Hi, we build sorting lines for makers of large porcelain slabs, and our customers still lift slabs off the line by hand or with hired cranes. I want our own sorting robot: a six-axis arm that travels along a covered track on the floor and picks slabs with a vacuum frame. Two tile makers will take the first cells within nine months. After that I expect 40 a year, and each has to cost us less than €100,000 to build.

The slabs are up to 1700 x 1000 x 6 mm, about 24 kg. Customers will bring heavier tools later, so rate the arm for 180 kg at the flange, tool included, with 2500 mm reach to the wrist centre. The flange is ISO 9409-1-125-6-M10. It must work all the way round, with no blind sector. I need at least 5 m of travel, and 5 m covered in 5 s. A slab should land within 0.5 mm of where it was taught. The hall gives us 400 V three-phase, 13.5 kVA at most, and air at 6 bar. Fence stop and gate switch come in on two channels.

The track gets a strip of floor 11 m long and 1.4 m wide. Floors are out by up to 15 mm, and abrasive ceramic dust gets everywhere. Nothing we ship may be longer than 7 m, and the whole cell has to stay under 5 t. One more thing: if a limit fails at full speed, the track and the three big arm axes must stop mechanically, and I want to replace a cheap part afterwards, not half the robot.

## Design

**What full reach does to arm and track**

The hard case is 180 kg at the flange with the arm stretched out almost level. With estimated masses, the shoulder (A2) carries (240 × 0.55 + 140 × 1.25 + 95 × 2.1 + 180 × 2.37) × 9.81 = 9.2 kN m. When the arm points across the track, the moment about the track's middle is 11.4 kN m.

About 2.1 t moves, on rails 820 mm apart. The loaded rail takes 10.3 + 11.4/0.82 = 24 kN and the other is lifted by 3.6 kN. Wheels on flat tracks would let go, so the carriage runs on size 45 profile rails, which hold in both directions, with six blocks.

**A straight track from crooked steel**

The bed is two welded sections, 3.7 and 6.0 m long, bolted and dowelled together. One 9.8 m piece would break the 7 m shipping limit. The beams are 150 x 250 x 8 hollow sections with feet at most 820 mm apart. Under 24 kN at mid-span a beam sinks about 0.03 mm. Filling the beams with concrete would damp them, but adds 0.134 × 0.234 × 19.4 m × 2400 = 1.5 t and breaks the mass limit.

Rails need flat seats. Planing a 6 m weldment means hiring a large portal mill for every bed. Instead, ground flat bars are set by laser on jack screws in a 6 mm bed of epoxy resin, then screwed down. Each foot has two M16 studs and an M20 jack screw, with about 23 mm of adjustment either way.

**Five metres in five seconds**

A 50 mm ball screw spanning 6 m whirls below 400 rpm even with both ends fixed. With a 40 mm lead that is under 0.27 m/s. A rack has no such limit. A module 4 pinion of 30 teeth on a 10:1 gearbox gives 3000/10/60 × 0.377 m = 1.89 m/s.

At the motor's 5 kW, 2.65 kN remains at top speed, or 1.26 m/s². Five metres then take 5/1.89 + 1.5 = 4.1 s. Two jack screws push the gearbox toward the rack until 0.08 mm of backlash is left, and later take up wear.

**Holding up the shoulder**

Without help, A2 would ask 9,200/257 = 36 N m of a motor that gives 32 N m at stall. A larger motor and reducer would serve this axis alone. A hydropneumatic cylinder costs less: 200 bar on the annulus between 50 and 28 mm pulls with 27 kN, at a lever of 172 mm when the link is at its lowest, 5° above level. That takes off 4.6 kN m and leaves 4.6, against a rated 5.9. One 7.5 kW motor type then serves A1, A2 and A3.

A3 holds about 3.2 kN m against 4.4. A1's main bearings are rated for a tilting moment of 29 kN m against 11.4. The 257:1 reducer turns the shoulder at 107°/s with the motor at 4,580 rpm.

**Wrist motors behind the elbow**

Motors at the wrist would be simpler to connect. But three of them weigh 31 kg, and moving them 1.3 m forward costs A3 400 N m, about 34 kg of payload. They sit on the back of the forearm and drive through three shafts, one inside another. The A5 and A6 drives go on through bevel gears and toothed belts in the wrist. The price is more gears, and three coupled axes that the controller must correct.

A5 is rated 1,100 N m, which holds 180 kg at about 0.6 m from its axis. A6, at 700 N m, holds it 0.40 m off centre.

**Stopping a runaway**

Polyurethane buffers of the needed capacity are too bulky between the castings. Steel crush tubes fit. They fold once and are replaced:

- A1: 119 kN × 49 mm = 5.8 kJ, for an estimated 5.3
- A2: 162 kN × 29 mm = 4.7 kJ, for 4.65
- A3: 91 kN × 23 mm = 2.1 kJ, for 2.0

A1 turns through 370°, so a fixed stop would block it. The column drags a slider along, and the slider carries the tubes. On the track, ½ × 2,100 × 1.89² = 3.75 kJ, plus about 0.15 kJ in the motor's rotor and 10 kN of drive over 150 mm, makes 5.4 kJ for a 5.6 kJ shock absorber.

**Castings, plate and bar at 40 a year**

Sand casting suits this volume: patterns are cheap and ready early, while dies would never pay. Base, column and link arm are ductile iron, cored, with 2° of draft and 4 mm of stock on the seats. Arm housing and wrist body are A356, since their weight hangs out beyond the elbow. The small housing of the hand is ductile iron again.

Screw friction in aluminium is not trusted with the A3 torque. Five 16 mm dowels on a 152 mm circle take 11,000/(5 × 0.076) = 29 kN each, or 65 MPa on the casting. They are reamed together with the reducer, so the two stay a pair.

Track covers, guards and brackets are laser-cut and bent, the deck's plates only cut. Beams and gripper tubes are sawn. Motors, reducers, rails, rack, energy chain and controller are bought.

**Picking up a thin slab**

The gripper is a welded tube frame, 1360 x 600 mm, with ten 90 mm cups on sprung stems and two foam bars. A cup seals on 78 mm, so at 0.6 bar of vacuum ten hold 2.9 kN against a slab weight of 235 N. The slab reaches 230 mm past the centres of the last cups and sees about 0.6 MPa there; ISO 13006 asks porcelain tiles to bear 35. Each ejector has a blow-off valve to let the slab go.

**Cables through a joint that turns 370°**

Power, air, fieldbus and the two-channel safety cable reach the carriage through an energy chain between the beams. The robot's cables rise through the hollow A1 reducer, with 560 mm on the axis: 185°/0.56 m = 330° a metre, for motor cables rated at 360. The air hose and signal cable to the gripper are a separate harness that unplugs at the forearm.

**Putting it together, and getting back in**

The bed is levelled, the seats are poured and screwed down, then rails and rack go on. Column, A1 reducer and base are joined upside down and set on the carriage. Link arm, counterbalance, forearm and bench-built wrist follow, then gripper, harnesses and covers. The resolvers read one motor turn only, so each arm axis is zeroed at a mark, and the track with a gauge pin. A lubricator oils the rack through a felt pinion.

**Check against the brief**

- Reach: met, 2502 mm. The link stops 5° above level, so a link arm of 1150 mm would give 350 + 1150 × sin 85° + 1001 = 2496 mm and miss by 4 mm. It is 1155 mm long: 350 + 1155 × sin 85° + 1001 = 2502 mm.
- 180 kg: holding torque is sufficient on estimated masses; motion to be tested.
- Slab size: held on paper; grip on dusty slabs to be tested.
- All round: partly missed. The arm turns through 370°, but behind the robot the gripper has to stay above the cabinet, whose top is 1185 mm from the floor. The cabinet must move off the carriage to outside the fence, which takes a wider energy chain for the motor cables; its width, its bend and its room between the beams have to be worked out. Flange: met, six M10 threads on a 125 mm circle round an 80 mm centring bore.
- Travel: met, 5.5 m where 5 m is asked. Five metres in 5 s: 4.1 s calculated, to be tested.
- Within 0.5 mm: to be tested. Play and twist in the drives have to be added up first, with the track's growth of 0.06 mm a kelvin over 5 m.
- Floor strip: met, 9.8 x 1.2 m on 11 x 1.4 m. Longest shipped piece: met, 6.04 m against 7 m, with the rail strips and the energy chain coiled. Uneven floor: met, 23 mm of adjustment for 15 mm.
- Under 5 t: 4.5 t estimated, to be weighed.
- 400 V: met, the controller is rated for it. 6 bar: not shown; the ejectors' working pressure and air use, and the loss in the 10 mm hose, must be checked. 13.5 kVA: the controller's rating; the motors add up to 36.5 kW on one shared link, so the mains power of a full cycle has to be calculated, capped in the controller and then tested.
- Two-channel stop: wired in, to be validated.
- Dust: to be tested. Covers, rail strips and wipers help, and 2 mm plates shut the four openings of the carriage's deck, which would let dust through over 0.53 m². But before and behind the carriage the middle of the track, with the rack and most of each rail's width, is open from above, so the covered track is missed. Bellows between the carriage and both track ends must close it; the bellows' folded length and the room over the chain have to be worked out.
- Crash: to be tested by folding a tube from each batch. A2 has almost no margin, A3 and the track only 4 to 5%. In a crash the A2 and A3 reducers may see several times their rated torque, so they need inspection too. To gain margin and spare the reducers, the A2 and A3 tubes must fold further at less force, but still outpush the drive's peak torque and the load. That takes room from the castings and more stroke in the counterbalance, whose piston can otherwise hit the cylinder head; the track needs a larger shock absorber. Weighed masses set the sizes, A1's too.
- Cost: not costed; the parts list must be priced against €100,000 before release. The resin-bedded seats, the shared motor type, the sand castings and the crush tubes serve it.
- First cells in nine months: not scheduled yet; I need delivery times for castings, reducers and controller.

The wrist harness bends tightly near the ends of A4 and A6, and is treated as a wearing part. That stays open: its smallest radius has to be compared with what cable and hose allow. If it is too small, the loops must grow or the 350° either way of A4 and A6 must shrink.

I still have to draw the moved cabinet, the bellows and the stronger stops into the model that follows. I won't release it until all three are in.

design.py (build123d, millimetres) builds the pieces and their assembly, and ends with product, the parts list, where each made piece names the folder of its shop programs. Its other words: bodies: what moves as one, the first standing still; joins: how the copies of a body hold; joints: a tree, each at 0 in the pose drawn; stops: copies that meet at the end of a range; loops: pins that close a linkage; couples: gears, screws, belts and cables; springs: their two ends; order: each copy with the way it comes from, and how far; show: about six seconds of the product at work; stands: false if it is held, hung or bolted down; mounted: what a wall, door or bench holds; yearly: how many are made in a year; spec: the ratings, loads, sizes and flows of such a product; drives: what moves each axis; tools: tool points with their payload; harnesses: wires and cables with their ends, holds and runs, cut to length. Part 1 of 6:

FILE: design.py
"""Six-axis arm (180 kg, 2500 mm reach) on a covered floor track, with a vacuum frame for ceramic slabs."""
import math
from bisect import bisect
from collections import defaultdict
from functools import cache
from itertools import accumulate
from typing import NamedTuple

from build123d import *


# ---------------------------------------------------------------- axes and pose
SHOULDER_UP, SHOULDER_OUT = 675, 350
LINK_LENGTH = 1155
FOREARM_LENGTH, FOREARM_DROP = 1000, 41
HAND_LENGTH = 215
A1, A2, A3, A6 = 11, 27.5, -9.5, 7  # A2 from upright, A3 from square to the link arm
A5 = 90 - A2 - A3  # the flange looks straight down
# The controller keeps these ranges; A1, A2, A3 and A5 have buffers just beyond them
RANGES = {"A1": (-185, 185), "A2": (-50, 85), "A3": (-210, 65), "A4": (-350, 350), "A5": (-125, 125), "A6": (-350, 350)}

# ---------------------------------------------------------------- features that many pieces share
PITCH = {3: 0.5, 4: 0.7, 5: 0.8, 6: 1, 8: 1.25, 10: 1.5, 12: 1.75, 16: 2, 20: 2.5, 24: 3}
CLEAR = {3: 3.4, 4: 4.5, 5: 5.5, 6: 6.6, 8: 9, 10: 11, 12: 13.5, 16: 17.5, 20: 22, 24: 25}
FINE_PITCH = 1.5
DRAFT = 2
CENTRE_HOLE = 4
SEAL_LEAD_IN = 20  # degrees, DIN 3760
PRESS = 0.02  # interference of keyed hubs and dowels
BACKLASH = 0.15  # what a hobbed tooth is thinned by
EDGE_BREAK = 0.3  # on the cut edges that a hand meets
UP = (Align.CENTER, Align.CENTER, Align.MIN)
DOWN = (Align.CENTER, Align.CENTER, Align.MAX)
X, Y, Z = Vector(1, 0, 0), Vector(0, 1, 0), Vector(0, 0, 1)


class Holes(NamedTuple):
    """Like holes in the face `on`, whose normal points out of the work."""
    on: Plane
    spots: list
    d: float
    depth: float
    thread: float = 0  # length of thread; 0 for a plain hole
    through: bool = False
    sink: tuple = ()  # counterbore: diameter, depth, height cleared above the face
    reamed: bool = False
    fine: float = 0  # pitch of a fine thread
    lead_in: float = 0

    @property
    def pitch(self):
        return self.fine or PITCH[self.d]

    @property
    def core(self):
        return self.d - self.pitch if self.thread else self.d


class Seat(NamedTuple):
    """A round machined face or bore under `on`."""
    name: str
    on: Plane
    d: float
    depth: float = 0
    cored: float = 0  # diameter that is open before the cut
    above: float = 6  # height cleared above `on`
    lead_in: float = 0.8


class Turned(NamedTuple):
    """A stepped round piece along z from `start`: (diameter, end) for each step outside and inside."""
    start: float
    outside: list
    inside: list = []
    edge: float = 0.5
    cones: dict = {}  # (outside step, its end -1 or 1): the diameter from which a seal's lead-in rises


def face(origin, out, across=None):
    return Plane(origin, x_dir=across or (Y if abs(out.X) > 0.99 else X), z_dir=out)


def level(z, out=Z):
    return face((0, 0, z), out)


def polar(r, degrees):
    return r * math.cos(math.radians(degrees)), r * math.sin(math.radians(degrees))


def ring(r, count, start=0):
    return [polar(r, start + 360 * k / count) for k in range(count)]


def grid(xs, ys):
    return [(x, y) for x in xs for y in ys]


def both(v):
    return -v, v


def tapped(on, spots, d, length, fine=0):
    return Holes(on, spots, d, length + 2.5 * (fine or PITCH[d]), length, fine=fine)


def tapped_through(on, spots, d, wall):
    return Holes(on, spots, d, wall, wall, True)


def passing(on, spots, screw, wall, sink=()):
    return Holes(on, spots, CLEAR[screw], wall, through=True, sink=sink)


def spun(points, at=Plane.XY):
    """A solid of revolution about the normal of `at`, from (radius, height) corners."""
    with BuildPart() as part:
        with BuildSketch(Plane(at.origin, x_dir=at.x_dir, z_dir=-at.y_dir)):
            Polygon(*points, align=None)
        revolve(axis=Axis(at.origin, at.z_dir))
    return part.part.solid()


def rod(d, z0, z1, at=Plane.XY):
    return Solid.make_cylinder(d / 2, z1 - z0, at.offset(z0))


def block(x0, x1, y0, y1, z0, z1):
    return Solid.make_box(x1 - x0, y1 - y0, z1 - z0, Plane((x0, y0, z0)))


def boss(at, d, length, edge=0):
    """A drafted round boss whose top, d across, lies in `at`."""
    with BuildPart() as part:
        add(Solid.make_cone(d / 2 + length * math.tan(math.radians(DRAFT)), d / 2, length, at.offset(-length)))
        if edge:
            fillet(part.faces().sort_by(Axis(at.origin, at.z_dir))[-1].edges(), edge)
    return part.part.solid()


def long_boss(at, d, spread, length, edge):
    """A drafted boss with round ends, whose centres lie spread apart along the x of `at`."""
    with BuildPart() as part:
        with BuildSketch(at.offset(-length)):
            SlotCenterToCenter(spread, d + 2 * length * math.tan(math.radians(DRAFT)))
        extrude(amount=length, taper=DRAFT)
        fillet(part.faces().sort_by(Axis(at.origin, at.z_dir))[-1].edges(), edge)
    return part.part.solid()


def drill(*tables):
    """Cuts the holes into the part that is being built."""
    for h in tables:
        top = h.sink[2] if h.sink else 0.5
        wall = [(h.sink[0] / 2, top), (h.sink[0] / 2, -h.sink[1]), (h.d / 2, -h.sink[1])] if h.sink else [(h.d / 2, top)]
        if h.lead_in:
            wall = [(h.d / 2 + h.lead_in + top, top), (h.d / 2, -h.lead_in)]
        if h.through:
            wall += [(h.d / 2, -h.depth - 0.5), (0, -h.depth - 0.5)]
        else:
            wall += [(h.d / 2, -h.thread), (h.core / 2, -h.thread)] * bool(h.thread) + [(h.core / 2, -h.depth), (0, -h.depth - 0.3 * h.core)]
        bit = spun([(0, top), *wall])
        add([bit.moved(h.on.location * Pos(*spot)) for spot in h.spots], mode=Mode.SUBTRACT, clean=False)


def machine(*seats):
    """Faces and bores the part that is being built; each bore has a lead-in."""
    for s in seats:
        r = s.d / 2
        mouth = [(r + s.lead_in, s.above), (r + s.lead_in, 0), (r, -s.lead_in)] if s.depth and s.lead_in else [(r, s.above)]
        add(spun([(0, s.above), *mouth, (r, -s.depth), (0, -s.depth)], s.on), mode=Mode.SUBTRACT, clean=False)


def stepped(start, steps, edge, side, cones={}):
    """Corners (radius, z) of a stepped outside (side 1) or inside (side -1), each free edge chamfered."""
    def bevel(k, end):
        d, near = steps[k][0], steps[k + end][0] if 0 <= k + end < len(steps) else steps[k][0] - side * 99
        if (k, end) in cones:
            return (rise := (d - cones[k, end]) / 2), rise / math.tan(math.radians(SEAL_LEAD_IN))
        return (edge, edge) if d and side * (d - near) > 2.5 * edge else (0, 0)

    points, z0 = [], start
    for k, (d, z1) in enumerate(steps):
        (low, low_run), (high, high_run) = bevel(k, -1), bevel(k, 1)
        points += [(d / 2 - side * low, z0)] + [(d / 2, z0 + low_run)] * bool(low) + [(d / 2, z1 - high_run)] * bool(high) + [(d / 2 - side * high, z1)]
        z0 = z1
    return points


def turned(t):
    return spun(stepped(t.start, t.outside, t.edge, 1, t.cones) + stepped(t.start, t.inside or [(0, t.outside[-1][1])], t.edge, -1)[::-1])


def collar(bore, d, z0, z1):
    return turned(Turned(z0, [(d, z1)], [(bore, z1)], 0))


def wrapped(*circles):
    """The outline drawn tight round circles (x, y, radius), which follow each other anticlockwise; one of negative radius presses on it from outside."""
    outs = [math.degrees(math.atan2(b[1] - a[1], b[0] - a[0]) - math.acos((a[2] - b[2]) / math.dist(a[:2], b[:2]))) for a, b in zip(circles, circles[1:] + circles[:1])]
    with BuildSketch() as outline:
        with BuildLine():
            arcs = [CenterArc((x, y), r, a0, (a1 - a0) % 360) if r > 0 else CenterArc((x, y), -r, a0 + 180, -((a0 - a1) % 360))
                    for (x, y, r), a0, a1 in zip(circles, outs[-1:] + outs[:-1], outs)]
            for a, b in zip(arcs, arcs[1:] + arcs[:1]):
                Line(a @ 1, b @ 0)
        make_face()
    return outline.sketch


def zero_mark(on):
    """A drilled dot; it stands at the notch of the reducer's flange when the axis is at zero."""
    return Holes(on, [(0, 0)], 3, 3)


def centre_hole(z):  # for the tailstock, in the end that looks to -z
    add(spun([(0, z), (CENTRE_HOLE * math.tan(math.radians(30)), z), (0, z + CENTRE_HOLE)]), mode=Mode.SUBTRACT)


def flank(module, teeth, backlash, points=5, tip=0, angle=20, shift=0):
    """(radius, half angle) up one involute flank; tip is the diameter at which it ends, if not the usual one."""
    r, lean = module * teeth / 2, math.radians(angle)
    base, roll = r * math.cos(lean), lambda a: math.tan(a) - a
    low, high = max(base, r + (shift - 1.25) * module), tip / 2 or r + module
    half = (module * (math.pi / 2 + 2 * shift * math.tan(lean)) - backlash) / (2 * r) + roll(lean)
    return [(q, math.degrees(half - roll(math.acos(base / q)))) for q in (low + (high - low) * k / (points - 1) for k in range(points))]


def gear_outline(module, teeth, backlash=BACKLASH, tip=0, angle=20, shift=0):
    """One tooth, on +x, patterned round the wheel."""
    up, root, step = flank(module, teeth, backlash, 3, tip, angle, shift), module * (teeth / 2 + shift - 1.25), 360 / teeth
    tooth = [Edge.make_three_point_arc(*[polar(r, side * a) for r, a in up]) for side in both(1)]
    tooth += [Edge.make_line(polar(root, side * up[0][1]), polar(up[0][0], side * up[0][1])) for side in both(1) if up[0][0] > root + 0.01]
    tooth += [Edge.make_three_point_arc(*[polar(up[-1][0], k * up[-1][1]) for k in (-1, 0, 1)]), Edge.make_three_point_arc(*[polar(root, a) for a in (up[0][1], step / 2, step - up[0][1])])]
    return Face(Wire([edge.rotate(Axis.Z, k * step) for k in range(teeth) for edge in tooth]))


# DIN 6885 keys by shaft diameter: width, depth in the shaft, height above it; low form on the tubes
KEYS = {15: (5, 3, 2), 20: (6, 3.5, 2.5), 24: (8, 4, 3), 25: (6, 2.5, 1.5), 30: (6, 2.5, 1.5), 32: (10, 5, 3), 40: (6, 2.5, 1.5), 55: (16, 6, 4)}


def keyway_top(d):
    return d / 2 + KEYS[d][2] + 0.3


def keyed_step(t):
    """Shaft size, start and end of the keyway in the last step of a bore."""
    return round(t.inside[-1][0]), t.inside[-2][1] if t.inside[1:] else t.start, t.inside[-1][1]


def hub_keyway(d, z0, z1):
    add(block(0, keyway_top(d), *both(KEYS[d][0] / 2), z0, z1), mode=Mode.SUBTRACT)


def key_shape(d, middle, length):
    """A round-ended key on the +x side of a shaft along z."""
    wide, deep, high = KEYS[d]
    with BuildPart() as key:
        with BuildSketch(face((d / 2 - deep, 0, middle), X, Z)):
            SlotOverall(length, wide)
        extrude(amount=deep + high)
    return key.part


def section(x, y0, y1, z0, z1, n, mid, slope):
    """The outline of a casting across X: y0 to y1 wide at the parting mid, z0 to z1 high; n is 2 for an ellipse, 6 nearly square."""
    y, half, edges = (y0 + y1) / 2, (y1 - y0) / 2, []
    for high in (z1 - mid, z0 - mid):
        lean = min(slope * abs(high), 0.6 * half)
        turns = [k * math.pi / 400 for k in range(401)]
        rise = [abs(math.sin(t)) ** (2 / n) if 0 < k < 400 else 0 for k, t in enumerate(turns)]
        fine = [Vector(x, y + (half - lean * r) * math.copysign(abs(math.cos(t)) ** (2 / n), math.cos(t)), mid + high * r) for t, r in zip(turns, rise)]
        run = [0, *accumulate((b - a).length for a, b in zip(fine, fine[1:]))]
        spots = [(bisect(run, s := run[-1] * k / 12) - 1, s) for k in range(1, 12)]
        points = [fine[0], *(fine[i] + (fine[i + 1] - fine[i]) * ((s - run[i]) / (run[i + 1] - run[i])) for i, s in spots), fine[-1]]
        ways = [Vector(0, -lean, way * high).normalized() * (run[-1] / 12) for way in (1, -1)]
        edges.append(Edge.make_spline(points, ways, parameters=list(range(13)), scale=False))
    return Wire(edges)


def even(rows, count):
    """Rows at even steps, on curves that pass through the given ones and never overshoot them."""
    steps = [math.hypot(b[0] - a[0], max(abs(v - u) for u, v in zip(a[1:5], b[1:5]))) for a, b in zip(rows, rows[1:])]
    rates = [[(v - u) / h for u, v in zip(a, b)] for a, b, h in zip(rows, rows[1:], steps)]
    slopes = [rates[0], *([2 * p * q / (p + q) if p * q > 0 else 0 for p, q in zip(a, b)] for a, b in zip(rates, rates[1:])), rates[-1]]
    out = []
    for i in range(count):
        s, k = i * sum(steps) / (count - 1), 0
        while k < len(steps) - 1 and s > steps[k]:
            s, k = s - steps[k], k + 1
        t, h = s / steps[k], steps[k]
        out.append([(1 + 2 * t) * (1 - t) ** 2 * a + t * (1 - t) ** 2 * h * p + t * t * (3 - 2 * t) * b + t * t * (t - 1) * h * q for a, b, p, q in zip(rows[k], rows[k + 1], slopes[k], slopes[k + 1])])
    return out


def hull(rows, mid=None, wall=0, at=Plane.XY, count=26):
    """A smooth solid along X through rows (x, y0, y1, z0, z1, n); with wall, the room inside it."""
    slope = lambda k, i: (rows[min(k + 1, len(rows) - 1)][i] - rows[max(k - 1, 0)][i]) / (rows[min(k + 1, len(rows) - 1)][0] - rows[max(k - 1, 0)][0])
    inset = [(r[0], *(r[i] + wall * math.hypot(1, slope(k, i)) * (1 if i % 2 else -1) for i in range(1, 5)), r[5]) for k, r in enumerate(rows)]
    return Solid.make_loft([at * section(*r, (r[3] + r[4]) / 2 if mid is None else mid, math.tan(math.radians(DRAFT))) for r in even(inset, count)])


def folded(points, thickness, radius):
    """The section of a bent strip along its middle line, with the inside radius of its bends."""
    with BuildSketch() as strip:
        with BuildLine():
            FilletPolyline(*points, radius=radius + thickness / 2)
        trace(line_width=thickness)
    return strip.sketch


def deburr(sheet, thickness, size=EDGE_BREAK):
    """Breaks the cut edges on both sides of the sheet or plate that is being built."""
    across = lambda edge: abs(edge.length - thickness) < 0.01
    cut = {edge for side in sheet.faces() if any(map(across, side.edges())) for edge in side.edges()}
    chamfer([edge for edge in sheet.edges() if edge in cut and not across(edge)], size)


def box_section(wide, high, wall, length):
    """EN 10219 hollow section along x."""
    with BuildPart() as tube:
        with BuildSketch(Plane.YZ):
            RectangleRounded(wide, high, 2 * wall)
            RectangleRounded(wide - 2 * wall, high - 2 * wall, wall, mode=Mode.SUBTRACT)
        extrude(amount=length)
    return tube.part


# ================================================================ bought drive units
class Servo(NamedTuple):
    """A braked servomotor; its flange lies in z = 0 and its shaft points to -z."""
    flange: float
    frame: float
    length: float
    pilot: float
    circle: float
    screw: int
    shaft: float
    shaft_length: float
    plate: float
    cap: float  # side of the resolver's cap
    plug: str = "M23 6"

    @property
    def spots(self):
        return ring(self.circle / 2, 4, 45)

    @property
    def sockets(self):
        """The mouths of the power and the resolver socket, which look along +x."""
        return [(self.frame / 2 + 20, 0, self.length - back) for back in (self.power_back, 28)]

    @property
    def shaft_end(self):
        """The DIN 332 centre thread."""
        return tapped(level(-self.shaft_length, -Z), [(0, 0)], self.screw, 2.4 * self.screw)

    @property
    def power_back(self):
        return 120 if self.length > 300 else 68


MOTOR_SHOULDER = -4  # hubs are pressed up to it
MAIN_MOTOR = Servo(190, 172, 280, 180, 215, 12, 32, 58, 16, 170, "M40 6")
WRIST_MOTOR = Servo(124, 122, 215, 110, 130, 8, 24, 60, 12, 120)
TRACK_MOTOR = Servo(132, 128, 325, 110, 145, 8, 24, 50, 12, 104)


def servo_stator(m):
    bore, cap = 0.56 * m.frame, m.length - 50
    with BuildPart() as motor:
        with BuildSketch():
            Rectangle(m.flange, m.flange)
            Circle(m.circle / 2 + 1.6 * m.screw, mode=Mode.INTERSECT)
        extrude(amount=m.plate)
        for z0, z1, side in ((m.plate, 0.22 * m.length, m.frame), (0.22 * m.length, 0.56 * m.length, m.frame - 4), (0.56 * m.length, cap, m.frame), (cap, m.length - 6, m.cap)):
            with BuildSketch(Plane.XY.offset(z0)):
                Rectangle(side, side)
                with PolarLocations(m.circle / 2 + 30, 4, 45):
                    SlotCenterToCenter(60, 2 * m.screw + 2, mode=Mode.SUBTRACT)  # key ways to the flange screws
            extrude(amount=z1 - z0)
        add(rod(34, m.length - 6, m.length + 4))  # cap over the shaft's release square
        add([rod(10, m.length - 6, m.length, face((*spot, 0), Z)) for spot in ring(0.38 * m.cap, 4, 45)])  # the cap's screws
        add(spun([(0, 0), (m.pilot / 2 - 0.02, 0), (m.pilot / 2 - 0.02, -3), (m.pilot / 2 - 0.5, -3.5), (0, -3.5)]))
        for mouth, d in zip(m.sockets, (40 if "M40" in m.plug else 27, 21)):
            add(rod(d, -24, 0, face(mouth, X)))
            add(block(m.cap / 2 - 3, mouth[0] - 16, *both(d / 2 + 3), mouth[2] - d / 2 - 3, mouth[2] + d / 2 + 3))
        add([rod(m.shaft + 8.1, -4, m.plate + 12), rod(bore, m.plate + 12, cap - 6), rod(20.1, cap - 6, cap + 8), rod(52, cap + 8, cap + 34)], mode=Mode.SUBTRACT)
        drill(passing(level(m.plate), m.spots, m.screw, m.plate))
    return motor.part


def servo_rotor(m):
    with BuildPart() as rotor:
        add(turned(Turned(-m.shaft_length, [(m.shaft, MOTOR_SHOULDER), (m.shaft + 8, m.plate + 12.1), (0.56 * m.frame - 2, m.length - 96), (20, m.length - 20)])))
        add(key_shape(m.shaft, 23 - m.shaft_length, 40))
        drill(m.shaft_end)
    return rotor.part


def servo_brake(m):
    return turned(Turned(m.length - 95.9, [(0.56 * m.frame, m.length - 56)], [(20.1, m.length - 56)]))


def make_resolver():
    return turned(Turned(0, [(52, 26)], [(20.1, 26)]))


class Reducer(NamedTuple):
    """A cycloidal reducer: the carrier's face lies in z = 0, the case's flange from gap to seat. Its sizes are"""
    carrier: float
    case: float
    flange: float
    gap: float
    seat: float
    length: float
    case_spots: list
    case_screw: int
    carrier_spots: list
    carrier_screw: int
    crank: float
    bore: float
    bearing: tuple  # the two angular main bearings: bore, outside, width
    plugs: tuple  # angles of the oil plugs in the flange's rim; the lower drains, the upper fills
    notch: float  # angle of the mastering notch
    face_ring: float  # bore of the O-ring in the carrier's face
    dowel: int = 0
    dowel_spots: list = []
    tail: tuple = ()  # the shield that carries the crank's inner bearing: diameter, length

    @property
    def end(self):
        return self.length + (self.tail[1] if self.tail else -1)


A1_GEAR = Reducer(340, 400, 470, 25, 60, 105, ring(218, 16, 11.25), 12, ring(135, 12, 15), 16, 120, 87, (320, 376, 24), (90,), 0, 131)
A2_GEAR = Reducer(270, 304, 370, 20, 45, 110, ring(169, 16, 11.25), 12, [polar(112, a + b) for a in range(0, 360, 90) for b in (-24, 0, 24)], 16, 60, 52, (244, 286, 22), (0, 180), -67.5, 71)
A3_GEAR = Reducer(224, 260, 320, 20, 45, 98, ring(146, 16, 11.25), 12, [polar(70, a + b) for a in range(36, 360, 72) for b in both(14)], 16, 56, 42, (204, 242, 20), (0, 180), -90, 67,
                  16, ring(76, 5))
A4_GEAR = Reducer(152, 184, 242, 16, 42, 84, [polar(107, a + b) for a in (90, 270) for b in (-33, -11, 11, 33)], 10, ring(62, 8, 22.5), 10, 60, 40, (138, 166, 15), (90, 270), 180, 96, 10, ring(62, 4))
A5_GEAR = Reducer(154, 186, 221, 11, 33, 65, [polar(102, a) for a in range(30, 331, 20)], 8, [polar(42, a + b) for a in range(0, 360, 90) for b in (30, 60)], 10, 40, 20, (140, 168, 15), (60, 240), -80, 58,
                  10, ring(42, 4), (124, 15))
A6_GEAR = Reducer(120, 140, 176, 11, 33, 82, ring(79.5, 12), 6, ring(50, 12, 15), 8, 34, 15, (104, 126, 13), (15, 195), 135, 45)
REDUCER_PILOT, REDUCER_RELIEF = 10, 8  # the length of the case's spigot, and how much thinner its body is
PILOT_RIB, PILOT_DEEP = 11, 13  # a casting's pilot is a rib that is bored through; the cored room behind it leaves the body 5 mm a side
# The dowels of A3, A4 and A5 take the torque that the screws' friction in aluminium would not. Each carrier is screwed to its casting, the holes are reamed H7 through both for the
# m6 dowels, and the two stay a pair. The reamer enters by the A3 motor's opening, the back of the A4 carrier and the A5 belt's pocket.
# The dowels of A3 and A4 are driven into one piece on the bench, and the other's holes are eased
DOWEL_IN, DOWEL_PLAY = {10: 14, 16: 24}, 0.03  # the depth of a dowel's hole in the carrier, and what a hole is eased by
FACE_CORD, FACE_GROOVE = 3, (4, 2.4)  # O-rings on faces: cord; width and depth of the groove
OUTPUT_SEAL, INPUT_SEAL = (8, 5), (10, 5)  # what a seal adds to its shaft's diameter, and its width


def pilot_bore(d):
    """A milled bore that takes a bought unit's spigot at the worst of both tolerances."""
    return d + (0.12 if d < 200 else 0.2)


def case_pilot(axis, on, g):
    return Seat(f"{axis} CASE PILOT", on, pilot_bore(g.case), PILOT_DEEP, g.case - 8, 1)


def case_room(g, deep):
    """Corners (radius, depth under the seat) of the core round a reducer's body."""
    return [(g.case / 2 - 3, 0), (g.case / 2 - 3, PILOT_RIB - 3), (g.case / 2 + 1, PILOT_RIB + 1), (g.case / 2 + 1, deep)]


def main_bearing_zs(g):
    return g.gap + 13, g.length - 7 - g.bearing[2]


def oil_ports(g):
    return [Holes(face((*polar(g.flange / 2 - 3, a), g.gap + 9), Vector(*polar(1, a)), Z), [(0, 0)], 10, 10, 9, fine=1) for a in g.plugs]


def crank_seat(g):
    return [(g.crank + 0.1, g.end - 2), (g.crank - 4, g.end)]


def reducer_case(g, closed=False, sealed=False):
    with BuildPart() as case:
        add(turned(Turned(g.gap, [(g.flange, g.seat), (g.case - 0.04, g.seat + REDUCER_PILOT - 1), (g.case - REDUCER_RELIEF, g.length)], [(g.carrier + 1, g.length)])))
        add([rod(g.bearing[1], z, z + g.bearing[2]) for z in main_bearing_zs(g)], mode=Mode.SUBTRACT)
        add([rod(g.carrier + OUTPUT_SEAL[0], z, z + OUTPUT_SEAL[1]) for z in [g.gap] + [g.length - OUTPUT_SEAL[1]] * sealed], mode=Mode.SUBTRACT)
        add(collar(g.case - 3.2, g.case + 2, g.seat + 3, g.seat + 6), mode=Mode.SUBTRACT)  # O-ring groove
        if closed:
            add(rod(g.case - REDUCER_RELIEF - 1, g.length, g.length + 2.5))  # end cover
        if g.tail:
            add(turned(Turned(g.length, [(g.case - REDUCER_RELIEF - 1, g.length + 3), (g.tail[0], g.end)], crank_seat(g), 0)))
            drill(Holes(level(g.end), ring(g.crank, 4), 16, g.tail[1], through=True))  # for the oil
        drill(passing(level(g.seat), g.case_spots, g.case_screw, g.seat - g.gap), *oil_ports(g))
        for port in oil_ports(g):
            add([rod(15, 0, 4, port.on), rod(6, (g.carrier - g.flange) / 2, 0, port.on)], mode=Mode.SUBTRACT)
        with BuildSketch(level(g.gap)):
            with PolarLocations(g.flange / 2, 1, g.notch):
                RegularPolygon(1.5, 4)
        extrude(amount=g.seat - g.gap, mode=Mode.SUBTRACT)
    return case.part


def carrier_holes(g):
    return tapped(level(0, -Z), g.carrier_spots, g.carrier_screw, 2.2 * g.carrier_screw)


def reducer_carrier(g, through=False, input_seal=None, dowel_fit=0):
    with BuildPart() as carrier:
        add(turned(Turned(0, [(g.carrier, g.length - 1)], [(g.crank - 4, 1), *([(g.crank + 0.1, g.length - 1)] if g.tail else crank_seat(g))], 0.3)))
        add([collar(g.bearing[0], g.case, z - 0.03, z + g.bearing[2] + 0.03) for z in main_bearing_zs(g)], mode=Mode.SUBTRACT)
        drill(passing(level(g.length - 1), g.carrier_spots, g.carrier_screw, g.length - 1) if through else carrier_holes(g))
        add(collar(g.face_ring - 1, g.face_ring + 2 * FACE_GROOVE[0] - 1, 0, FACE_GROOVE[1]), mode=Mode.SUBTRACT)
        if input_seal:
            add(rod(g.crank + INPUT_SEAL[0], input_seal, input_seal + INPUT_SEAL[1]), mode=Mode.SUBTRACT)
        if g.dowel:
            drill(Holes(level(0, -Z), [(x, -y) for x, y in g.dowel_spots], g.dowel + dowel_fit, g.length - 1 if through else DOWEL_IN[g.dowel], through=through))
    return carrier.part


A4_INPUT_SEAL, A5_INPUT_SEAL = 74, 3  # where they lie along the carrier


def crank_blank(g, *bores):
    return turned(Turned(1.05, [(g.crank, g.end - 2.05), (g.crank - 5, g.end)], list(bores)))


def keyed_crank(g, keyway, *bores):
    with BuildPart() as crank:
        add(crank_blank(g, *bores))
        hub_keyway(g.bore, *keyway)
    return crank.part


def reducer_bearing(g):
    bore, outside, wide = g.bearing
    return turned(Turned(0, [(outside, wide)], [(bore + 0.06, wide)], 0.3))


LIP_BITE, SEAL_GRIP = 0.55, 0.08  # how far the shaft spreads a seal's lip, and what its shell is oversize


def lip_seal(bore, outside, wide):
    """DIN 3760 radial seal."""
    r, q = bore / 2, (outside + SEAL_GRIP) / 2
    return spun([(r + 0.5, 0), (q, 0), (q, wide), (q - 1.2, wide), (q - 1.2, 1.5), (r + 1.8, 1.5), (r + 1.8, wide - 0.5), (r + 0.5, wide - 0.5), (r - LIP_BITE, wide - 1.3), (r - LIP_BITE, wide - 1.8), (r + 0.5, max(0.4, wide - 3.4))])


def o_ring(bore, cord):
    return Solid.make_torus((bore + cord) / 2, cord / 2)


A1_MODULE, A1_PINION_TEETH, A1_WHEEL_TEETH = 2.5, 24, 88
A1_MOTOR_BACK = A1_MODULE * (A1_PINION_TEETH + A1_WHEEL_TEETH) / 2


def make_a1_centre_gear():
    g = A1_GEAR
    with BuildPart() as gear:
        add(turned(Turned(1.05, [(g.crank, g.length - 3.05), (g.crank - 6, g.length + 3)])))
        extrude(Plane.XY.offset(g.length + 3) * gear_outline(A1_MODULE, A1_WHEEL_TEETH), 20, dir=Z, clean=False)
        add(rod(g.bore, 0, g.length + 23), mode=Mode.SUBTRACT, clean=False)
    return gear.part


BEARINGS = {"6004": (20, 27, 42, 12), "6005": (25, 36, 47, 12), "61909": (45, 53, 68, 12), "61910": (50, 57, 72, 12), "61913": (65, 73, 90, 13),
            "61820": (100, 110, 125, 13), "22205": (25, 34, 52, 23), "22208": (40, 53, 80, 28)}  # bore, inner ring, outside, width
SEAT = {kind: sizes[2] - 0.02 for kind, sizes in BEARINGS.items()}  # N7 bores for the outer rings
JOURNAL = {kind: sizes[0] + 0.01 for kind, sizes in BEARINGS.items()}  # k6 shafts for the inner rings
TIGHT_SEAT = {kind: BEARINGS[kind][2] - tight for kind, tight in (("6004", 0.03), ("22205", 0.04), ("22208", 0.04))}  # where the fit alone holds a ring
# One bearing locates each fast shaft. The other's outer ring slides in a G7 bore, where a wave spring takes up errors of length and sets the preload
FLOATING_SEAT = {kind: sizes[2] + 0.03 for kind, sizes in BEARINGS.items()}
SPRING_ROOM, SPRING_BITE, SPRING_STRIP, SPRING_WAVES = 2, 0.2, (3.4, 0.5), 4


def inner_ring(kind):  # the rolling elements are a rib on it, which runs in the outer ring's groove
    bore, split, _, wide = BEARINGS[kind]
    return turned(Turned(0, [(split, wide / 3), (split + 3, 2 * wide / 3), (split, wide)], [(bore, wide)], 0.3))


def outer_ring(kind):
    _, split, outside, wide = BEARINGS[kind]
    return turned(Turned(0, [(outside, wide)], [(split + 0.1, wide / 3 - 0.05), (split + 3.1, 2 * wide / 3 + 0.05), (split + 0.1, wide)], 0.3))


def wave_spring(kind):
    """A slit ring behind an outer ring whose face lies in z = 0."""
    wide, thick = SPRING_STRIP
    rise = SPRING_ROOM + SPRING_BITE - thick
    with BuildPart() as spring:
        for a in range(9, 360, 9):
            z = thick / 2 - SPRING_ROOM + rise * (1 + math.cos(math.radians(SPRING_WAVES * a))) / 2
            with BuildSketch(face((*polar((BEARINGS[kind][2] - wide) / 2 - 0.2, a), z), Vector(*polar(1, a + 90)), Z)):
                Rectangle(thick, wide)
        loft()
    return spring.part


MITRE_MODULE, MITRE_TEETH, MITRE_FACE, MITRE_FRONT, MITRE_BACK = 2.5, 24, 12, 24, 45
MITRE_SHIM = 1  # behind each gear; it is chosen to give the mounting distance that is marked on the matched pair


def mitre_gear(bore, pinned=False):  # the ground Zerol teeth are drawn without their curve
    """A mitre gear with its apex at the origin and the back of its shim at z = MITRE_BACK."""
    cone, virtual, back = MITRE_MODULE * MITRE_TEETH / math.sqrt(2), MITRE_TEETH * math.sqrt(2), MITRE_BACK - MITRE_SHIM
    toe, root = 1 - MITRE_FACE / cone, 1.3 * MITRE_MODULE
    side = [(x - cone, y) for x, y in (polar(*p) for p in flank(MITRE_MODULE, virtual, 0.25, 4))]
    side = [(-root - 0.5, side[0][1])] + side
    heel = ((cone - root) / math.sqrt(2), (cone + root) / math.sqrt(2))
    with BuildPart() as tooth:
        for f in (toe, 1):
            with BuildSketch(Plane((X + Z).normalized() * cone * f, x_dir=X - Z, z_dir=X + Z)):
                Polygon(*[(h * f, -t * f) for h, t in side], *[(h * f, t * f) for h, t in side[::-1]], align=None)
        loft(ruled=True)
    with BuildPart() as gear:
        add(spun([(bore / 2, MITRE_FRONT), (heel[0] * toe - 1, MITRE_FRONT), (heel[0] * toe, heel[1] * toe), heel, (heel[0] - 2, heel[1] + 2),
                  (21, heel[1] + 2), (21, back - 0.5), (bore / 2 + 3.4, back - 0.5), (bore / 2 + 3.4, back), (bore / 2, back)]))
        with PolarLocations(0, MITRE_TEETH):
            add(tooth.part)
        if pinned:
            add(rod(5, -25, 25, face((0, 0, 39), X)), mode=Mode.SUBTRACT)
        else:
            hub_keyway(round(bore), 0, MITRE_BACK)
    return gear.part


PULLEY_TEETH, PULLEY_D, PULLEY_FROM, PULLEY_TO, BELT_WIDTH = 30, 75, 112, 141, 20  # HTD 8M


def belt_teeth(d, teeth):
    with BuildSketch() as rim:
        Circle(d / 2)
        with PolarLocations(d / 2 - 0.9, teeth):
            Circle(2.6, mode=Mode.SUBTRACT)
    return rim.sketch


def make_pulley():
    """It has one flange; the two pulleys of a belt face opposite ways."""
    half = (PULLEY_TO - PULLEY_FROM) / 2
    with BuildPart() as pulley:
        extrude(belt_teeth(PULLEY_D, PULLEY_TEETH), BELT_WIDTH / 2 + 1, both=True)
        add([rod(PULLEY_D + 6, BELT_WIDTH / 2 + 1, BELT_WIDTH / 2 + 2.5), rod(26, -half, half)])
        Hole(7.5)
        hub_keyway(15, -half, half)
    return pulley.part


# A roller on the belt's back bends one span deep between the pulleys, so that its eccentric takes up 8 mm of the A5 belt and 11 mm of the A6 belt
BELT_BACK, IDLER_D, IDLER_THROW, IDLER_HIGH = 2.5, 72, 4, 27
IDLER_AT = {-1: (-90, 16.8), 1: (-90, 18.9)}  # in the near and the far cheek, with the eccentric half way
IDLER_SCREW = passing(level(IDLER_HIGH), [(-IDLER_THROW, 0)], 8, IDLER_HIGH, (15, 10, 0.5))


def make_belt_tensioner():  # its eccentric is turned to set the belt; core and roller are one piece
    with BuildPart() as roller:
        add(turned(Turned(0, [(28, 4), (IDLER_D, IDLER_HIGH - 1), (28, IDLER_HIGH)])))
        drill(IDLER_SCREW, Holes(level(IDLER_HIGH), [(9, 0)], 4, 6))  # for a pin spanner
    return roller.part


def belt_outline(centres, side, out):
    """Round both pulleys and under the tensioner, at a distance out from the pulleys' rims."""
    return wrapped((0, 0, PULLEY_D / 2 + out), (*IDLER_AT[side], out - BELT_BACK - IDLER_D / 2), (-centres, 0, PULLEY_D / 2 + out))


def belt(centres, side):  # its teeth are left off
    with BuildPart() as band:
        extrude(belt_outline(centres, side, BELT_BACK), BELT_WIDTH / 2, both=True)
        extrude(belt_outline(centres, side, 0.02), BELT_WIDTH / 2, both=True, mode=Mode.SUBTRACT)
    return band.part


def make_earth_stud():  # a welded M6 stud with its contact collar and lock nut, as one piece
    with BuildPart() as stud:
        add([rod(14, 0, EARTH_COLLAR), rod(6, 0, EARTH_COLLAR + 10), hexagon(10, EARTH_COLLAR + 2, EARTH_COLLAR + 8)])
    return stud.part


def make_earth_bolt():  # the same, screwed into a casting on a bare spot
    with BuildPart() as stud:
        add([make_earth_stud(), rod(6, -10, 0)])
    return stud.part


EARTH_COLLAR = 6
MOUNT_BRIDGE, MOUNT_HIGH, MOUNT_FLOOR = 16, 11, 4


def make_tie_mount():
    """Its screw stands on the origin; the cable lies along x."""
    with BuildPart() as mount:
        add(block(-9, MOUNT_BRIDGE + 9, -8, 8, 0, MOUNT_HIGH))
        fillet(mount.edges().filter_by(Axis.Z), 3)
        add(block(MOUNT_BRIDGE - 5, MOUNT_BRIDGE + 5, -8, 8, 3, MOUNT_HIGH - 4), mode=Mode.SUBTRACT)
        drill(passing(level(MOUNT_HIGH), [(0, 0)], 6, MOUNT_HIGH, (12, MOUNT_HIGH - MOUNT_FLOOR, 0.5)))
    return mount.part


# ---------------------------------------------------------------- fasteners
CAP_HEAD = {3: (5.5, 2.5), 4: (7, 3), 5: (8.5, 4), 6: (10, 5), 8: (13, 6), 10: (16, 8), 12: (18, 10), 16: (24, 14)}  # ISO 4762: head, key
BUTTON_HEAD = {5: (9.5, 2.75, 3), 6: (10.5, 3.3, 4), 8: (14, 4.4, 5)}  # ISO 7380: head, height, key
SUNK_HEAD = {4: (8.96, 2.5)}  # ISO 10642: head, key
HEXAGON = {5: (8, 3.5, 4.7), 8: (13, 5.3, 6.8), 16: (24, 10, 14.8), 20: (30, 12.5, 18), 24: (36, 15, 21.5)}  # ISO 4017 and 4032: flats, head, nut
CLINCH = {5: (6.4, 8.7, 2), 6: (8.7, 11, 4)}  # self-clinching nuts: shank, body, height


def clinch_nut(d):
    shank, body, high = CLINCH[d]
    return turned(Turned(-0.9, [(shank, 0), (body, high)], [(d, high)], 0))


def hexagon(flats, z0, z1):
    with BuildPart() as prism:
        with BuildSketch(Plane.XY.offset(z0)):
            RegularPolygon(flats / 2, 6, major_radius=False)
        extrude(amount=z1 - z0)
    return prism.part


def cap_screw(d, length):
    with BuildPart() as screw:
        Cylinder(d / 2, length, align=DOWN)
        Cylinder(CAP_HEAD[d][0] / 2, d, align=UP)
        add(hexagon(CAP_HEAD[d][1], 0.45 * d, d), mode=Mode.SUBTRACT)
    return screw.part


def button_screw(d, length):
    head, high, key = BUTTON_HEAD[d]
    with BuildPart() as screw:
        add(spun([(0, -length), (d / 2, -length), (d / 2, 0), (head / 2, 0), (head / 2, 0.25 * high), (0.65 * key, high), (0, high)]))
        add(hexagon(key, 0.35 * high, high), mode=Mode.SUBTRACT)
    return screw.part


def countersunk_screw(d, length):
    head, key = SUNK_HEAD[d]
    with BuildPart() as screw:
        add(spun([(0, -length), (d / 2, -length), (d / 2, (d - head) / 2), (head / 2, 0), (0, 0)]))
        add(hexagon(key, -0.4 * d, 0), mode=Mode.SUBTRACT)
    return screw.part


def bolt(d, length):
    with BuildPart() as screw:
        Cylinder(d / 2, length, align=DOWN)
        add(hexagon(HEXAGON[d][0], 0, HEXAGON[d][1]))
    return screw.part


def nut(d, high):
    with BuildPart() as piece:
        add(hexagon(HEXAGON[d][0], 0, high))
        Hole(d / 2)
    return piece.part


def stud(d, length):
    return turned(Turned(-length, [(d, 0)]))


def pin(d, length):
    return turned(Turned(0, [(d, length)]))


def pull_dowel(d, length):
    """ISO 8735: the end at z = 0 is tapped for the puller."""
    with BuildPart() as dowel:
        add(pin(d, length))
        drill(tapped(level(0, -Z), [(0, 0)], 6, 10))
    return dowel.part


def oil_plug(d, length, head, key):
    """DIN 908, with a sealing ring let into its collar."""
    with BuildPart() as plug:
        add(turned(Turned(-length, [(d, 0), (head, 3)])))
        add(hexagon(key, -length / 3, 3), mode=Mode.SUBTRACT)
    return plug.part


def plug_hole(on, spots, wall):
    return Holes(on, spots, 16, wall, wall, True, fine=FINE_PITCH)


# ================================================================ track
SPLICE_X = 325  # where the two bed sections meet
SPLICE_PLATE = (260, 250, 19.5)  # ground after welding
SHORT_BED, LONG_BED = [round(beam + 2 * SPLICE_PLATE[2]) for beam in (3690, 6000)]
BEAM = (150, 250, 8)
BEAM_Y, BEAM_BOTTOM = 395, 60
BEAM_TOP, BEAM_FACE, BEAM_INSIDE = BEAM_BOTTOM + BEAM[1], BEAM_Y + BEAM[0] / 2, BEAM_Y - BEAM[0] / 2
CROSS_MEMBER, CROSS_TOP = (150, 100, 6), 180
SPLICE_SPOTS = grid(both(104), (15, 55, 95))
SPLICE_DOWELS = Holes(level(SPLICE_PLATE[2]), grid(both(104), [-35]), 16, SPLICE_PLATE[2], through=True, reamed=True)  # the outer one is dowelled with the sections in line
FOOT_FIRST, FOOT_SECOND, FOOT_PITCH = 145, 635, 820
FOOT_WIDE, FOOT_HIGH, FOOT_WALL, FOOT_OUT, FOOT_SLOPE = 180, 60, 14, 125, 55
FOOT_BOLTS_OUT, FOOT_STUDS, FOOT_Z = 62, both(54), 58
FLOOR_PLATE = (260, 140, 20)
RAIL_SEAT, RAIL_SEAT_Y, SEAT_BED = (150, 25), 365, 6
SEAT_SCREW_PITCH, SEAT_SCREW_Y, SEAT_JACK_YS = 210, 368, (345, 425)
FACE_STOCK = 0.5  # what grinding takes off a face
SEAT_THICK = RAIL_SEAT[1] - FACE_STOCK
RAIL_Y, RAIL_Z, RAIL_LENGTH, RAIL_WIDE, RAIL_PITCH = 410, BEAM_TOP + SEAT_BED + SEAT_THICK, 3150, 45, 105
RAIL_START = SPLICE_X - 34 * RAIL_PITCH
RAIL_HOLES = [RAIL_PITCH * (k + 0.5) for k in range(RAIL_LENGTH // RAIL_PITCH)]
RAIL_XS = [RAIL_START + k * RAIL_LENGTH for k in range(3)]
RAIL_STRIP = (30, 0.3)  # it closes the counterbores under the wipers
TRACK_ZERO = (700, 325)  # a 12 mm gauge pin drops through deck and rail seat here to master the track
RACK_MODULE, RACK_TEETH, RACK_SIDE, RACK_Y, RACK_START, PINION_TEETH = 4, 553, 40, -280, -1240, 30
RACK_LENGTH = RACK_TEETH * RACK_MODULE * math.pi
RACK_SCREW_BACK = 22
RACK_HOLES = passing(level(RACK_SIDE), [(RACK_LENGTH / 2 + 250 * (k - 13.5), -RACK_SCREW_BACK) for k in range(28)], 10, RACK_SIDE, (18, 11, 0.5))
# Rails and rack are pushed against rows of dowels, one of them on each side of every butt joint
DATUM_PIN, DATUM_PIN_OUT = (10, 30), 8
RAIL_PINS = [x + 25 + 620 * k for x in RAIL_XS for k in range(6)]
RACK_PINS = [RACK_START + round(RACK_LENGTH * (k + share) / 7) for k in range(7) for share in (0.05, 0.95)]
COVER_LENGTH, COVER_Y, COVER_TOP, COVER_HIGH, COVER_LIP, COVER_SHEET, COVER_BEND = 2370, 500, 500, 205, 80, 2.5, 3
COVER_SCREW_DOWN, COVER_SCREW_IN, COVER_PAIR = 145, 45, both(15)
COVER_STATIONS = [530 * k for k in range(-2, 3)]
COVER_NOTCH = (76, 42)
BRACKET_WIDE, BRACKET_SHEET, BRACKET_BEND, BRACKET_FOOT, BRACKET_LIP = 60, 6, 8, 59, 70
TRAY_WIDE, TRAY_HIGH, TRAY_SHEET, TRAY_Y, TRAY_SCREWS = 134, 90, 2, 195, 25
TROUGH_XS = [SPLICE_X - FOOT_SECOND, *[SPLICE_X + FOOT_SECOND + k * FOOT_PITCH for k in (1, 4)], SPLICE_X + LONG_BED - FOOT_FIRST]  # each trough ends on a cross member
CHAIN_FOOT_X, CHAIN_END_BACK = 150, 40  # the fixed end along the middle trough, and its screws behind it
CHAIN_FOOT_HOLES = [passing(level(TRAY_SHEET), grid([CHAIN_FOOT_X - CHAIN_END_BACK], both(TRAY_SCREWS)), 8, TRAY_SHEET), Holes(level(TRAY_SHEET), [(CHAIN_FOOT_X + 8, 0)], 76, TRAY_SHEET, through=True)]
GLIDE_LENGTH, GLIDE_WIDE, GLIDE_Y, GLIDE_XS = 2210, 20, 52, (150, 630, 1050, 1500, 1950)
GLIDE_SCREWS = passing(level(0, -Z), grid(GLIDE_XS, both(GLIDE_Y)), 6, TRAY_SHEET)
STOP_WIDE, STOP_THICK, STOP_Y, BUFFER_Z = 240, 40, -80, 420
BUFFER_D, BUFFER_FLANGE, BUFFER_OUT, BUFFER_BACK, BUFFER_SPOTS = 64, 16, 210, 200, grid(both(35), both(35))


def foot_stations(length):
    return [FOOT_FIRST, *range(FOOT_SECOND, length - 3 * FOOT_FIRST, FOOT_PITCH), length - FOOT_FIRST]


def beam_span(long):
    """Where the beams of a section begin, and their length."""
    return SPLICE_X + SPLICE_PLATE[2] - (0 if long else SHORT_BED), (LONG_BED if long else SHORT_BED) - 2 * SPLICE_PLATE[2]


def seat_stations(long):
    length = beam_span(long)[1]
    gaps = int(length // SEAT_SCREW_PITCH)
    return [length / 2 + SEAT_SCREW_PITCH * (k - gaps / 2) for k in range(gaps + 1)]


def beam_holes(long):
    return tapped_through(level(BEAM[1] / 2), grid(seat_stations(long), [SEAT_SCREW_Y - BEAM_Y]), 8, BEAM[2])


def bed_beam(long):
    with BuildPart() as beam:
        add(box_section(*BEAM, beam_span(long)[1]))
        drill(beam_holes(long))
    return beam.part


def make_short_beam():
    return bed_beam(False)


def make_long_beam():
    return bed_beam(True)

def make_seat_bed(long):  # on the flat of its beam
    with BuildPart() as bed:
        add(block(0, beam_span(long)[1], 2 * BEAM[2] - BEAM[0] / 2, RAIL_SEAT_Y + RAIL_SEAT[0] / 2 - BEAM_Y, BEAM[1] / 2, BEAM[1] / 2 + SEAT_BED))
        drill(Holes(level(BEAM[1] / 2 + SEAT_BED), beam_holes(long).spots, 8.2, SEAT_BED, through=True))
    return bed.part


CROSS_HOLES = tapped_through(level(CROSS_MEMBER[1] / 2), grid([BEAM_INSIDE + TRAY_Y + v for v in both(TRAY_SCREWS)], both(30)), 6, CROSS_MEMBER[2])


def make_cross_member():
    with BuildPart() as member:
        add(box_section(*CROSS_MEMBER, 2 * BEAM_INSIDE))
        drill(CROSS_HOLES)
    return member.part


def splice_outline():
    with BuildSketch() as outline:
        RectangleRounded(*SPLICE_PLATE[:2], 5)
        with Locations(SPLICE_SPOTS + [(0, 0)]):  # the middle hole vents the beam
            Circle(9, mode=Mode.SUBTRACT)
    return outline.sketch


def make_splice_plate():
    with BuildPart() as plate:
        extrude(splice_outline(), SPLICE_PLATE[2])
        deburr(plate, SPLICE_PLATE[2])
        drill(SPLICE_DOWELS)
    return plate.part


FOOT_HOLES = [passing(level(FOOT_WALL), grid([FOOT_BOLTS_OUT], FOOT_STUDS), 16, FOOT_WALL), tapped_through(level(FOOT_WALL), [(FOOT_BOLTS_OUT, 0)], 20, FOOT_WALL)]


def make_foot():
    """A channel, sawn on the slant so that its flanges stand as gussets."""
    with BuildPart() as foot:
        with BuildSketch(Plane.XZ):
            Polygon((0, 0), (FOOT_OUT, 0), (FOOT_OUT - FOOT_HIGH * math.tan(math.radians(FOOT_SLOPE)), FOOT_HIGH), (0, FOOT_HIGH), align=None)
        extrude(amount=FOOT_WIDE / 2, both=True)
        add(block(0, FOOT_OUT, *both(FOOT_WIDE / 2 - FOOT_WALL), FOOT_WALL, FOOT_HIGH), mode=Mode.SUBTRACT)
        drill(*FOOT_HOLES)
    return foot.part


FLOOR_PLATE_HOLES = tapped_through(level(FLOOR_PLATE[2]), grid(FOOT_STUDS, [0]), 16, FLOOR_PLATE[2])


def make_floor_plate():
    with BuildPart() as plate:
        with BuildSketch():
            RectangleRounded(*FLOOR_PLATE[:2], 5)
            with Locations(grid(both(106), [0])):  # for the floor anchors
                Circle(9, mode=Mode.SUBTRACT)
        extrude(amount=FLOOR_PLATE[2])
        drill(FLOOR_PLATE_HOLES)
    return plate.part


def seat_screws(long, side):
    return passing(level(SEAT_THICK), grid(seat_stations(long), [side * (SEAT_SCREW_Y - RAIL_SEAT_Y)]), 8, SEAT_THICK)


def rail_seat_holes(long, side):
    start, length = beam_span(long)
    top, thick = level(SEAT_THICK), SEAT_THICK
    on_it = lambda xs, y: [(x - start, y - side * RAIL_SEAT_Y) for x in xs if start + 12 < x < start + length - 12]
    rail = on_it([x0 + x for x0 in RAIL_XS for x in RAIL_HOLES], side * RAIL_Y)
    rack = on_it([RACK_START + x for x, _ in RACK_HOLES.spots], RACK_Y - RACK_SCREW_BACK)
    pins = on_it(RAIL_PINS, side * (RAIL_Y - (RAIL_WIDE + DATUM_PIN[0]) / 2)) + on_it(RACK_PINS, RACK_Y + RACK_MODULE - RACK_SIDE - DATUM_PIN[0] / 2) * (side < 0)
    jacks = grid(seat_stations(long)[:-2:2] + seat_stations(long)[-1:], [side * (y - RAIL_SEAT_Y) for y in SEAT_JACK_YS])
    holes = [Holes(top, pins, DATUM_PIN[0], thick, through=True, reamed=True), tapped_through(top, rail, 12, thick), seat_screws(long, side), tapped_through(top, jacks, 8, thick)]
    return holes + [tapped_through(top, rack, 10, thick)] * (side < 0) + [Holes(top, on_it(TRACK_ZERO[:1], TRACK_ZERO[1]), 12, thick, through=True, reamed=True)] * (long and side > 0)


def rail_seat(long, side):
    with BuildPart() as bar:
        Box(beam_span(long)[1], RAIL_SEAT[0], SEAT_THICK, align=(Align.MIN, Align.CENTER, Align.MIN))
        drill(*rail_seat_holes(long, side))
    return bar.part


def make_short_rail_seat():
    return rail_seat(False, 1)


def make_long_rail_seat():
    return rail_seat(True, 1)


def make_short_rack_seat():
    return rail_seat(False, -1)


def make_long_rack_seat():
    return rail_seat(True, -1)


def rail_section(play=0):
    half = [(22.5 + play, 0), (22.5 + play, 12 + play), (16 + play, 18 + play), (16 + play, 23 - play), (22.5 + play, 29 - play), (22.5 + play, 34 + play), (18.5 + play, 38 + play)]
    return half + [(-y, z) for y, z in half[::-1]]


RAIL_SCREWS = passing(level(38), grid(RAIL_HOLES, [0]), 12, 38, (20, 17, 0.5))


def make_rail():  # size 45 profile rail
    with BuildPart() as rail:
        with BuildSketch(Plane.YZ):
            Polygon(*rail_section(), align=None)
        extrude(amount=RAIL_LENGTH)
        drill(RAIL_SCREWS)
        add(make_rail_strip(), mode=Mode.SUBTRACT)
    return rail.part


def make_rail_strip():
    return block(0, len(RAIL_XS) * RAIL_LENGTH, *both(RAIL_STRIP[0] / 2), 38 - RAIL_STRIP[1], 38)


BLOCK_WIDE, BLOCK_HIGH = 120, 60
BLOCK_HOLES = tapped(level(BLOCK_HIGH), grid(both(40), both(50)), 12, 20)


def make_guide_block():
    with BuildPart() as guide:
        add([block(-52, 52, *both(BLOCK_WIDE / 2), 9.5, BLOCK_HIGH), block(-70, 70, -42, 42, 10, BLOCK_HIGH - 2)])  # body, end seals
        add(rod(9, 70, 82, face((0, 0, 49), X)))  # grease nipple
        with BuildSketch(Plane.YZ):
            Polygon(*rail_section(0.03), align=None)
        extrude(amount=70, both=True, mode=Mode.SUBTRACT)
        drill(BLOCK_HOLES)
    return guide.part


def make_rack():  # its seven butted lengths are one piece
    step, lean = RACK_MODULE * math.pi, math.tan(math.radians(20))
    with BuildPart() as rack:
        with BuildSketch():
            teeth = [(step * (k + 0.5) + side * (step / 4 + y * lean), y) for k in range(RACK_TEETH)
                     for side, y in ((-1, RACK_MODULE), (-1, -1.25 * RACK_MODULE), (1, -1.25 * RACK_MODULE), (1, RACK_MODULE))]
            Polygon((0, RACK_MODULE), (0, RACK_MODULE - RACK_SIDE), (RACK_LENGTH, RACK_MODULE - RACK_SIDE), (RACK_LENGTH, RACK_MODULE), *teeth[::-1], align=None)
        extrude(amount=RACK_SIDE)
        drill(RACK_HOLES)
    return rack.part


TRACK_PINION = Turned(0, [(RACK_MODULE * (PINION_TEETH + 2), 42)], [(54.94, 42)])
TRACK_PINION_KEYWAY = keyed_step(TRACK_PINION)


def rim_of(blank):
    """Start and end of the largest step."""
    k = blank.outside.index(max(blank.outside))
    return blank.outside[k - 1][1] if k else blank.start, blank.outside[k][1]


def toothed(blank, module, teeth):
    """A turned blank whose largest step is cut into teeth."""
    (z0, z1), corners = rim_of(blank), stepped(blank.start, blank.outside, blank.edge, 1, blank.cones)
    rim = [k for k, (r, _) in enumerate(corners) if r > module * teeth / 2]
    with BuildPart() as gear:
        extrude(level(z0) * gear_outline(module, teeth), z1 - z0, dir=Z, clean=False)
        for hub in filter(None, (corners[:rim[0]], corners[rim[-1] + 1:])):
            add(spun([(0, hub[0][1]), *hub, (0, hub[-1][1])]), clean=False)
        add(spun([(0, blank.start), *stepped(blank.start, blank.inside, blank.edge, -1), (0, blank.inside[-1][1])]), mode=Mode.SUBTRACT, clean=False)
    return gear.part


def make_track_pinion():
    with BuildPart() as pinion:
        add(toothed(TRACK_PINION, RACK_MODULE, PINION_TEETH))
        hub_keyway(*TRACK_PINION_KEYWAY)
    return pinion.part


COVER_LINE = [(COVER_SHEET / 2, -COVER_HIGH), (COVER_SHEET / 2, -COVER_SHEET / 2), (COVER_LIP, -COVER_SHEET / 2)]
COVER_HOLES = [Holes(on, [(x + v, y) for x in COVER_STATIONS for v in COVER_PAIR], 7, COVER_SHEET, through=True) for on, y in ((face((0, 0, 0), -Y), -COVER_SCREW_DOWN), (level(0), COVER_SCREW_IN))]


def track_cover(notched):
    """Its outer corner runs along x; the lip points to +y."""
    with BuildPart() as cover:
        extrude(Plane.YZ * folded(COVER_LINE, COVER_SHEET, COVER_BEND), COVER_LENGTH / 2 - 1, both=True)
        if notched:
            add(block(*both(COVER_NOTCH[0] / 2), 0, COVER_SHEET, -COVER_HIGH, COVER_NOTCH[1] - COVER_HIGH), mode=Mode.SUBTRACT)
        deburr(cover, COVER_SHEET)
        drill(*COVER_HOLES)
    return cover.part


def make_track_cover():
    return track_cover(False)


def make_splice_cover():
    return track_cover(True)


BRACKET_MID = COVER_SHEET + BRACKET_SHEET / 2
BRACKET_LINE = [(BRACKET_FOOT, BEAM_TOP - COVER_TOP + BRACKET_SHEET / 2), (BRACKET_MID, BEAM_TOP - COVER_TOP + BRACKET_SHEET / 2), (BRACKET_MID, -BRACKET_MID), (BRACKET_LIP, -BRACKET_MID)]
BRACKET_HOLES = [tapped_through(face((0, COVER_SHEET, 0), -Y), grid(COVER_PAIR, [-COVER_SCREW_DOWN]), 6, BRACKET_SHEET),
                 tapped_through(level(-COVER_SHEET), grid(COVER_PAIR, [COVER_SCREW_IN]), 6, BRACKET_SHEET)]


def make_cover_bracket():
    with BuildPart() as bracket:
        extrude(Plane.YZ * folded(BRACKET_LINE, BRACKET_SHEET, BRACKET_BEND), BRACKET_WIDE / 2, both=True)
        drill(*BRACKET_HOLES)
    return bracket.part


TRAY_LINE = [(s * (TRAY_WIDE - TRAY_SHEET) / 2, z) for s, z in ((-1, TRAY_HIGH), (-1, TRAY_SHEET / 2), (1, TRAY_SHEET / 2), (1, TRAY_HIGH))]


def trough_holes(k):
    return passing(level(TRAY_SHEET), grid((30, TROUGH_XS[k + 1] - TROUGH_XS[k] - 30), both(TRAY_SCREWS)), 6, TRAY_SHEET), *([GLIDE_SCREWS], CHAIN_FOOT_HOLES, [])[k]


def trough(k):
    with BuildPart() as channel:
        extrude(Plane.YZ.offset(0.5) * folded(TRAY_LINE, TRAY_SHEET, COVER_BEND), TROUGH_XS[k + 1] - TROUGH_XS[k] - 1, dir=X)
        deburr(channel, TRAY_SHEET)
        drill(*trough_holes(k))
    return channel.part


def make_glide_trough():
    return trough(0)


def make_chain_trough():
    return trough(1)


def make_end_trough():
    return trough(2)


GLIDE_HOLES = tapped(level(0, -Z), grid(GLIDE_XS, [0]), 6, 18)


def make_glide_bar():  # carries the upper run behind the fixed end
    with BuildPart() as bar:
        Box(GLIDE_LENGTH, GLIDE_WIDE, CHAIN_HIGH, align=(Align.MIN, Align.CENTER, Align.MIN))
        chamfer(bar.edges().filter_by(Axis.Y).group_by(Axis.Z)[-1], 8)
        drill(GLIDE_HOLES)
    return bar.part


STOP_HOLES = tapped_through(level(STOP_THICK), BUFFER_SPOTS, 10, STOP_THICK)


def stop_outline():
    """The shock absorber stands on the origin, and x is up."""
    waist, foot = CROSS_TOP - BUFFER_Z, CROSS_TOP - CROSS_MEMBER[1] - BUFFER_Z
    with BuildSketch() as outline:
        Polygon(*[(x, side * y) for side in both(1) for x, y in ((foot, STOP_WIDE / 2), (waist, STOP_WIDE / 2), (60, 60))[::-side]], align=None)
        fillet(outline.vertices(), 10)
        Circle(BUFFER_D / 2 + 3, mode=Mode.SUBTRACT)
    return outline.sketch


def make_stop_plate():
    with BuildPart() as plate:
        extrude(stop_outline(), STOP_THICK)
        deburr(plate, STOP_THICK)
        drill(STOP_HOLES)
    return plate.part


BUFFER_HOLES = passing(level(BUFFER_FLANGE), BUFFER_SPOTS, 10, BUFFER_FLANGE)


def make_track_buffer():
    with BuildPart() as absorber:
        with BuildSketch():
            RectangleRounded(90, 90, 6)
        extrude(amount=BUFFER_FLANGE)
        add(turned(Turned(-BUFFER_BACK, [(BUFFER_D, 44), (19, BUFFER_OUT - 16), (48, BUFFER_OUT)], edge=1.5)))
        drill(BUFFER_HOLES)
    return absorber.part


def buffer(d, high, stud, stud_length):
    with BuildPart() as stop:
        Cylinder(d / 2, high, align=UP)
        fillet(stop.edges().sort_by(Axis.Z)[-1], d / 8)
        Cylinder(stud / 2, stud_length, align=DOWN)
    return stop.part


# ---------------------------------------------------------------- carriage
# The deck has ground seats for blocks, risers and gearbox; the risers are screwed on, so that no weld bows it
DECK_X, DECK_HALF, DECK_THICK = (-1330, 830), 410, 40
DECK_TOP, DECK_SEAT = RAIL_Z + BLOCK_HIGH + DECK_THICK - FACE_STOCK, level(DECK_THICK - FACE_STOCK)
DECK_WINDOWS = [(-1060, 0, 300, 340), (-620, 0, 260, 520), (0, 0, 560, 400), (540, 110, 300, 260)]
BLOCK_XS = (-1150, -560, 500)
# The gearbox slides on slots: two jack screws push its pinion into the rack until 0.08 mm of backlash is left, and take up wear later
MESH_SET, GEARBOX_SLIDE = 0.1, 2
DRIVE_X, DRIVE_Y = 630, RACK_Y + RACK_MODULE * PINION_TEETH / 2 - MESH_SET
GEARBOX_SIDE, GEARBOX_HIGH, GEARBOX_FLANGE, GEARBOX_PILOT = 170, 95, 16, 140
GEARBOX_SPOTS = grid(both(72), both(72))
JACK_BLOCK, JACK_Y, JACK_SCREW = (130, 25, 25), -100, 60
JACK_HOLES = [passing(level(JACK_BLOCK[2]), grid(both(25), [0]), 10, JACK_BLOCK[2]), tapped_through(face((0, JACK_BLOCK[1] / 2, 11), Y), grid(both(50), [0]), 8, JACK_BLOCK[1])]
LUBE_TEETH, LUBRICATOR = 18, (52, 130)
LUBE_AT = (510, RACK_Y + RACK_MODULE * LUBE_TEETH / 2)  # the lubricator oils a felt pinion through the deck and the pinion's hollow axle
RISER_X, RISER_Y, RISER_WIDE, RISER_HIGH, RISER_SLOPE = (-310, 270), 315, 150, 99, 55
RISER_SPOTS, RISER_DOWEL_XS = grid((-260, -10, 240), both(42)), (-135, 115)  # two dowels locate each riser
SEAT_HEIGHT = DECK_TOP - FACE_STOCK + RISER_HIGH
BLOCK_SEATS = [(x - 80, x + 80, *sorted((side * 335, side * COVER_Y))) for x, side in grid(BLOCK_XS, both(1))]  # from and to along x and y
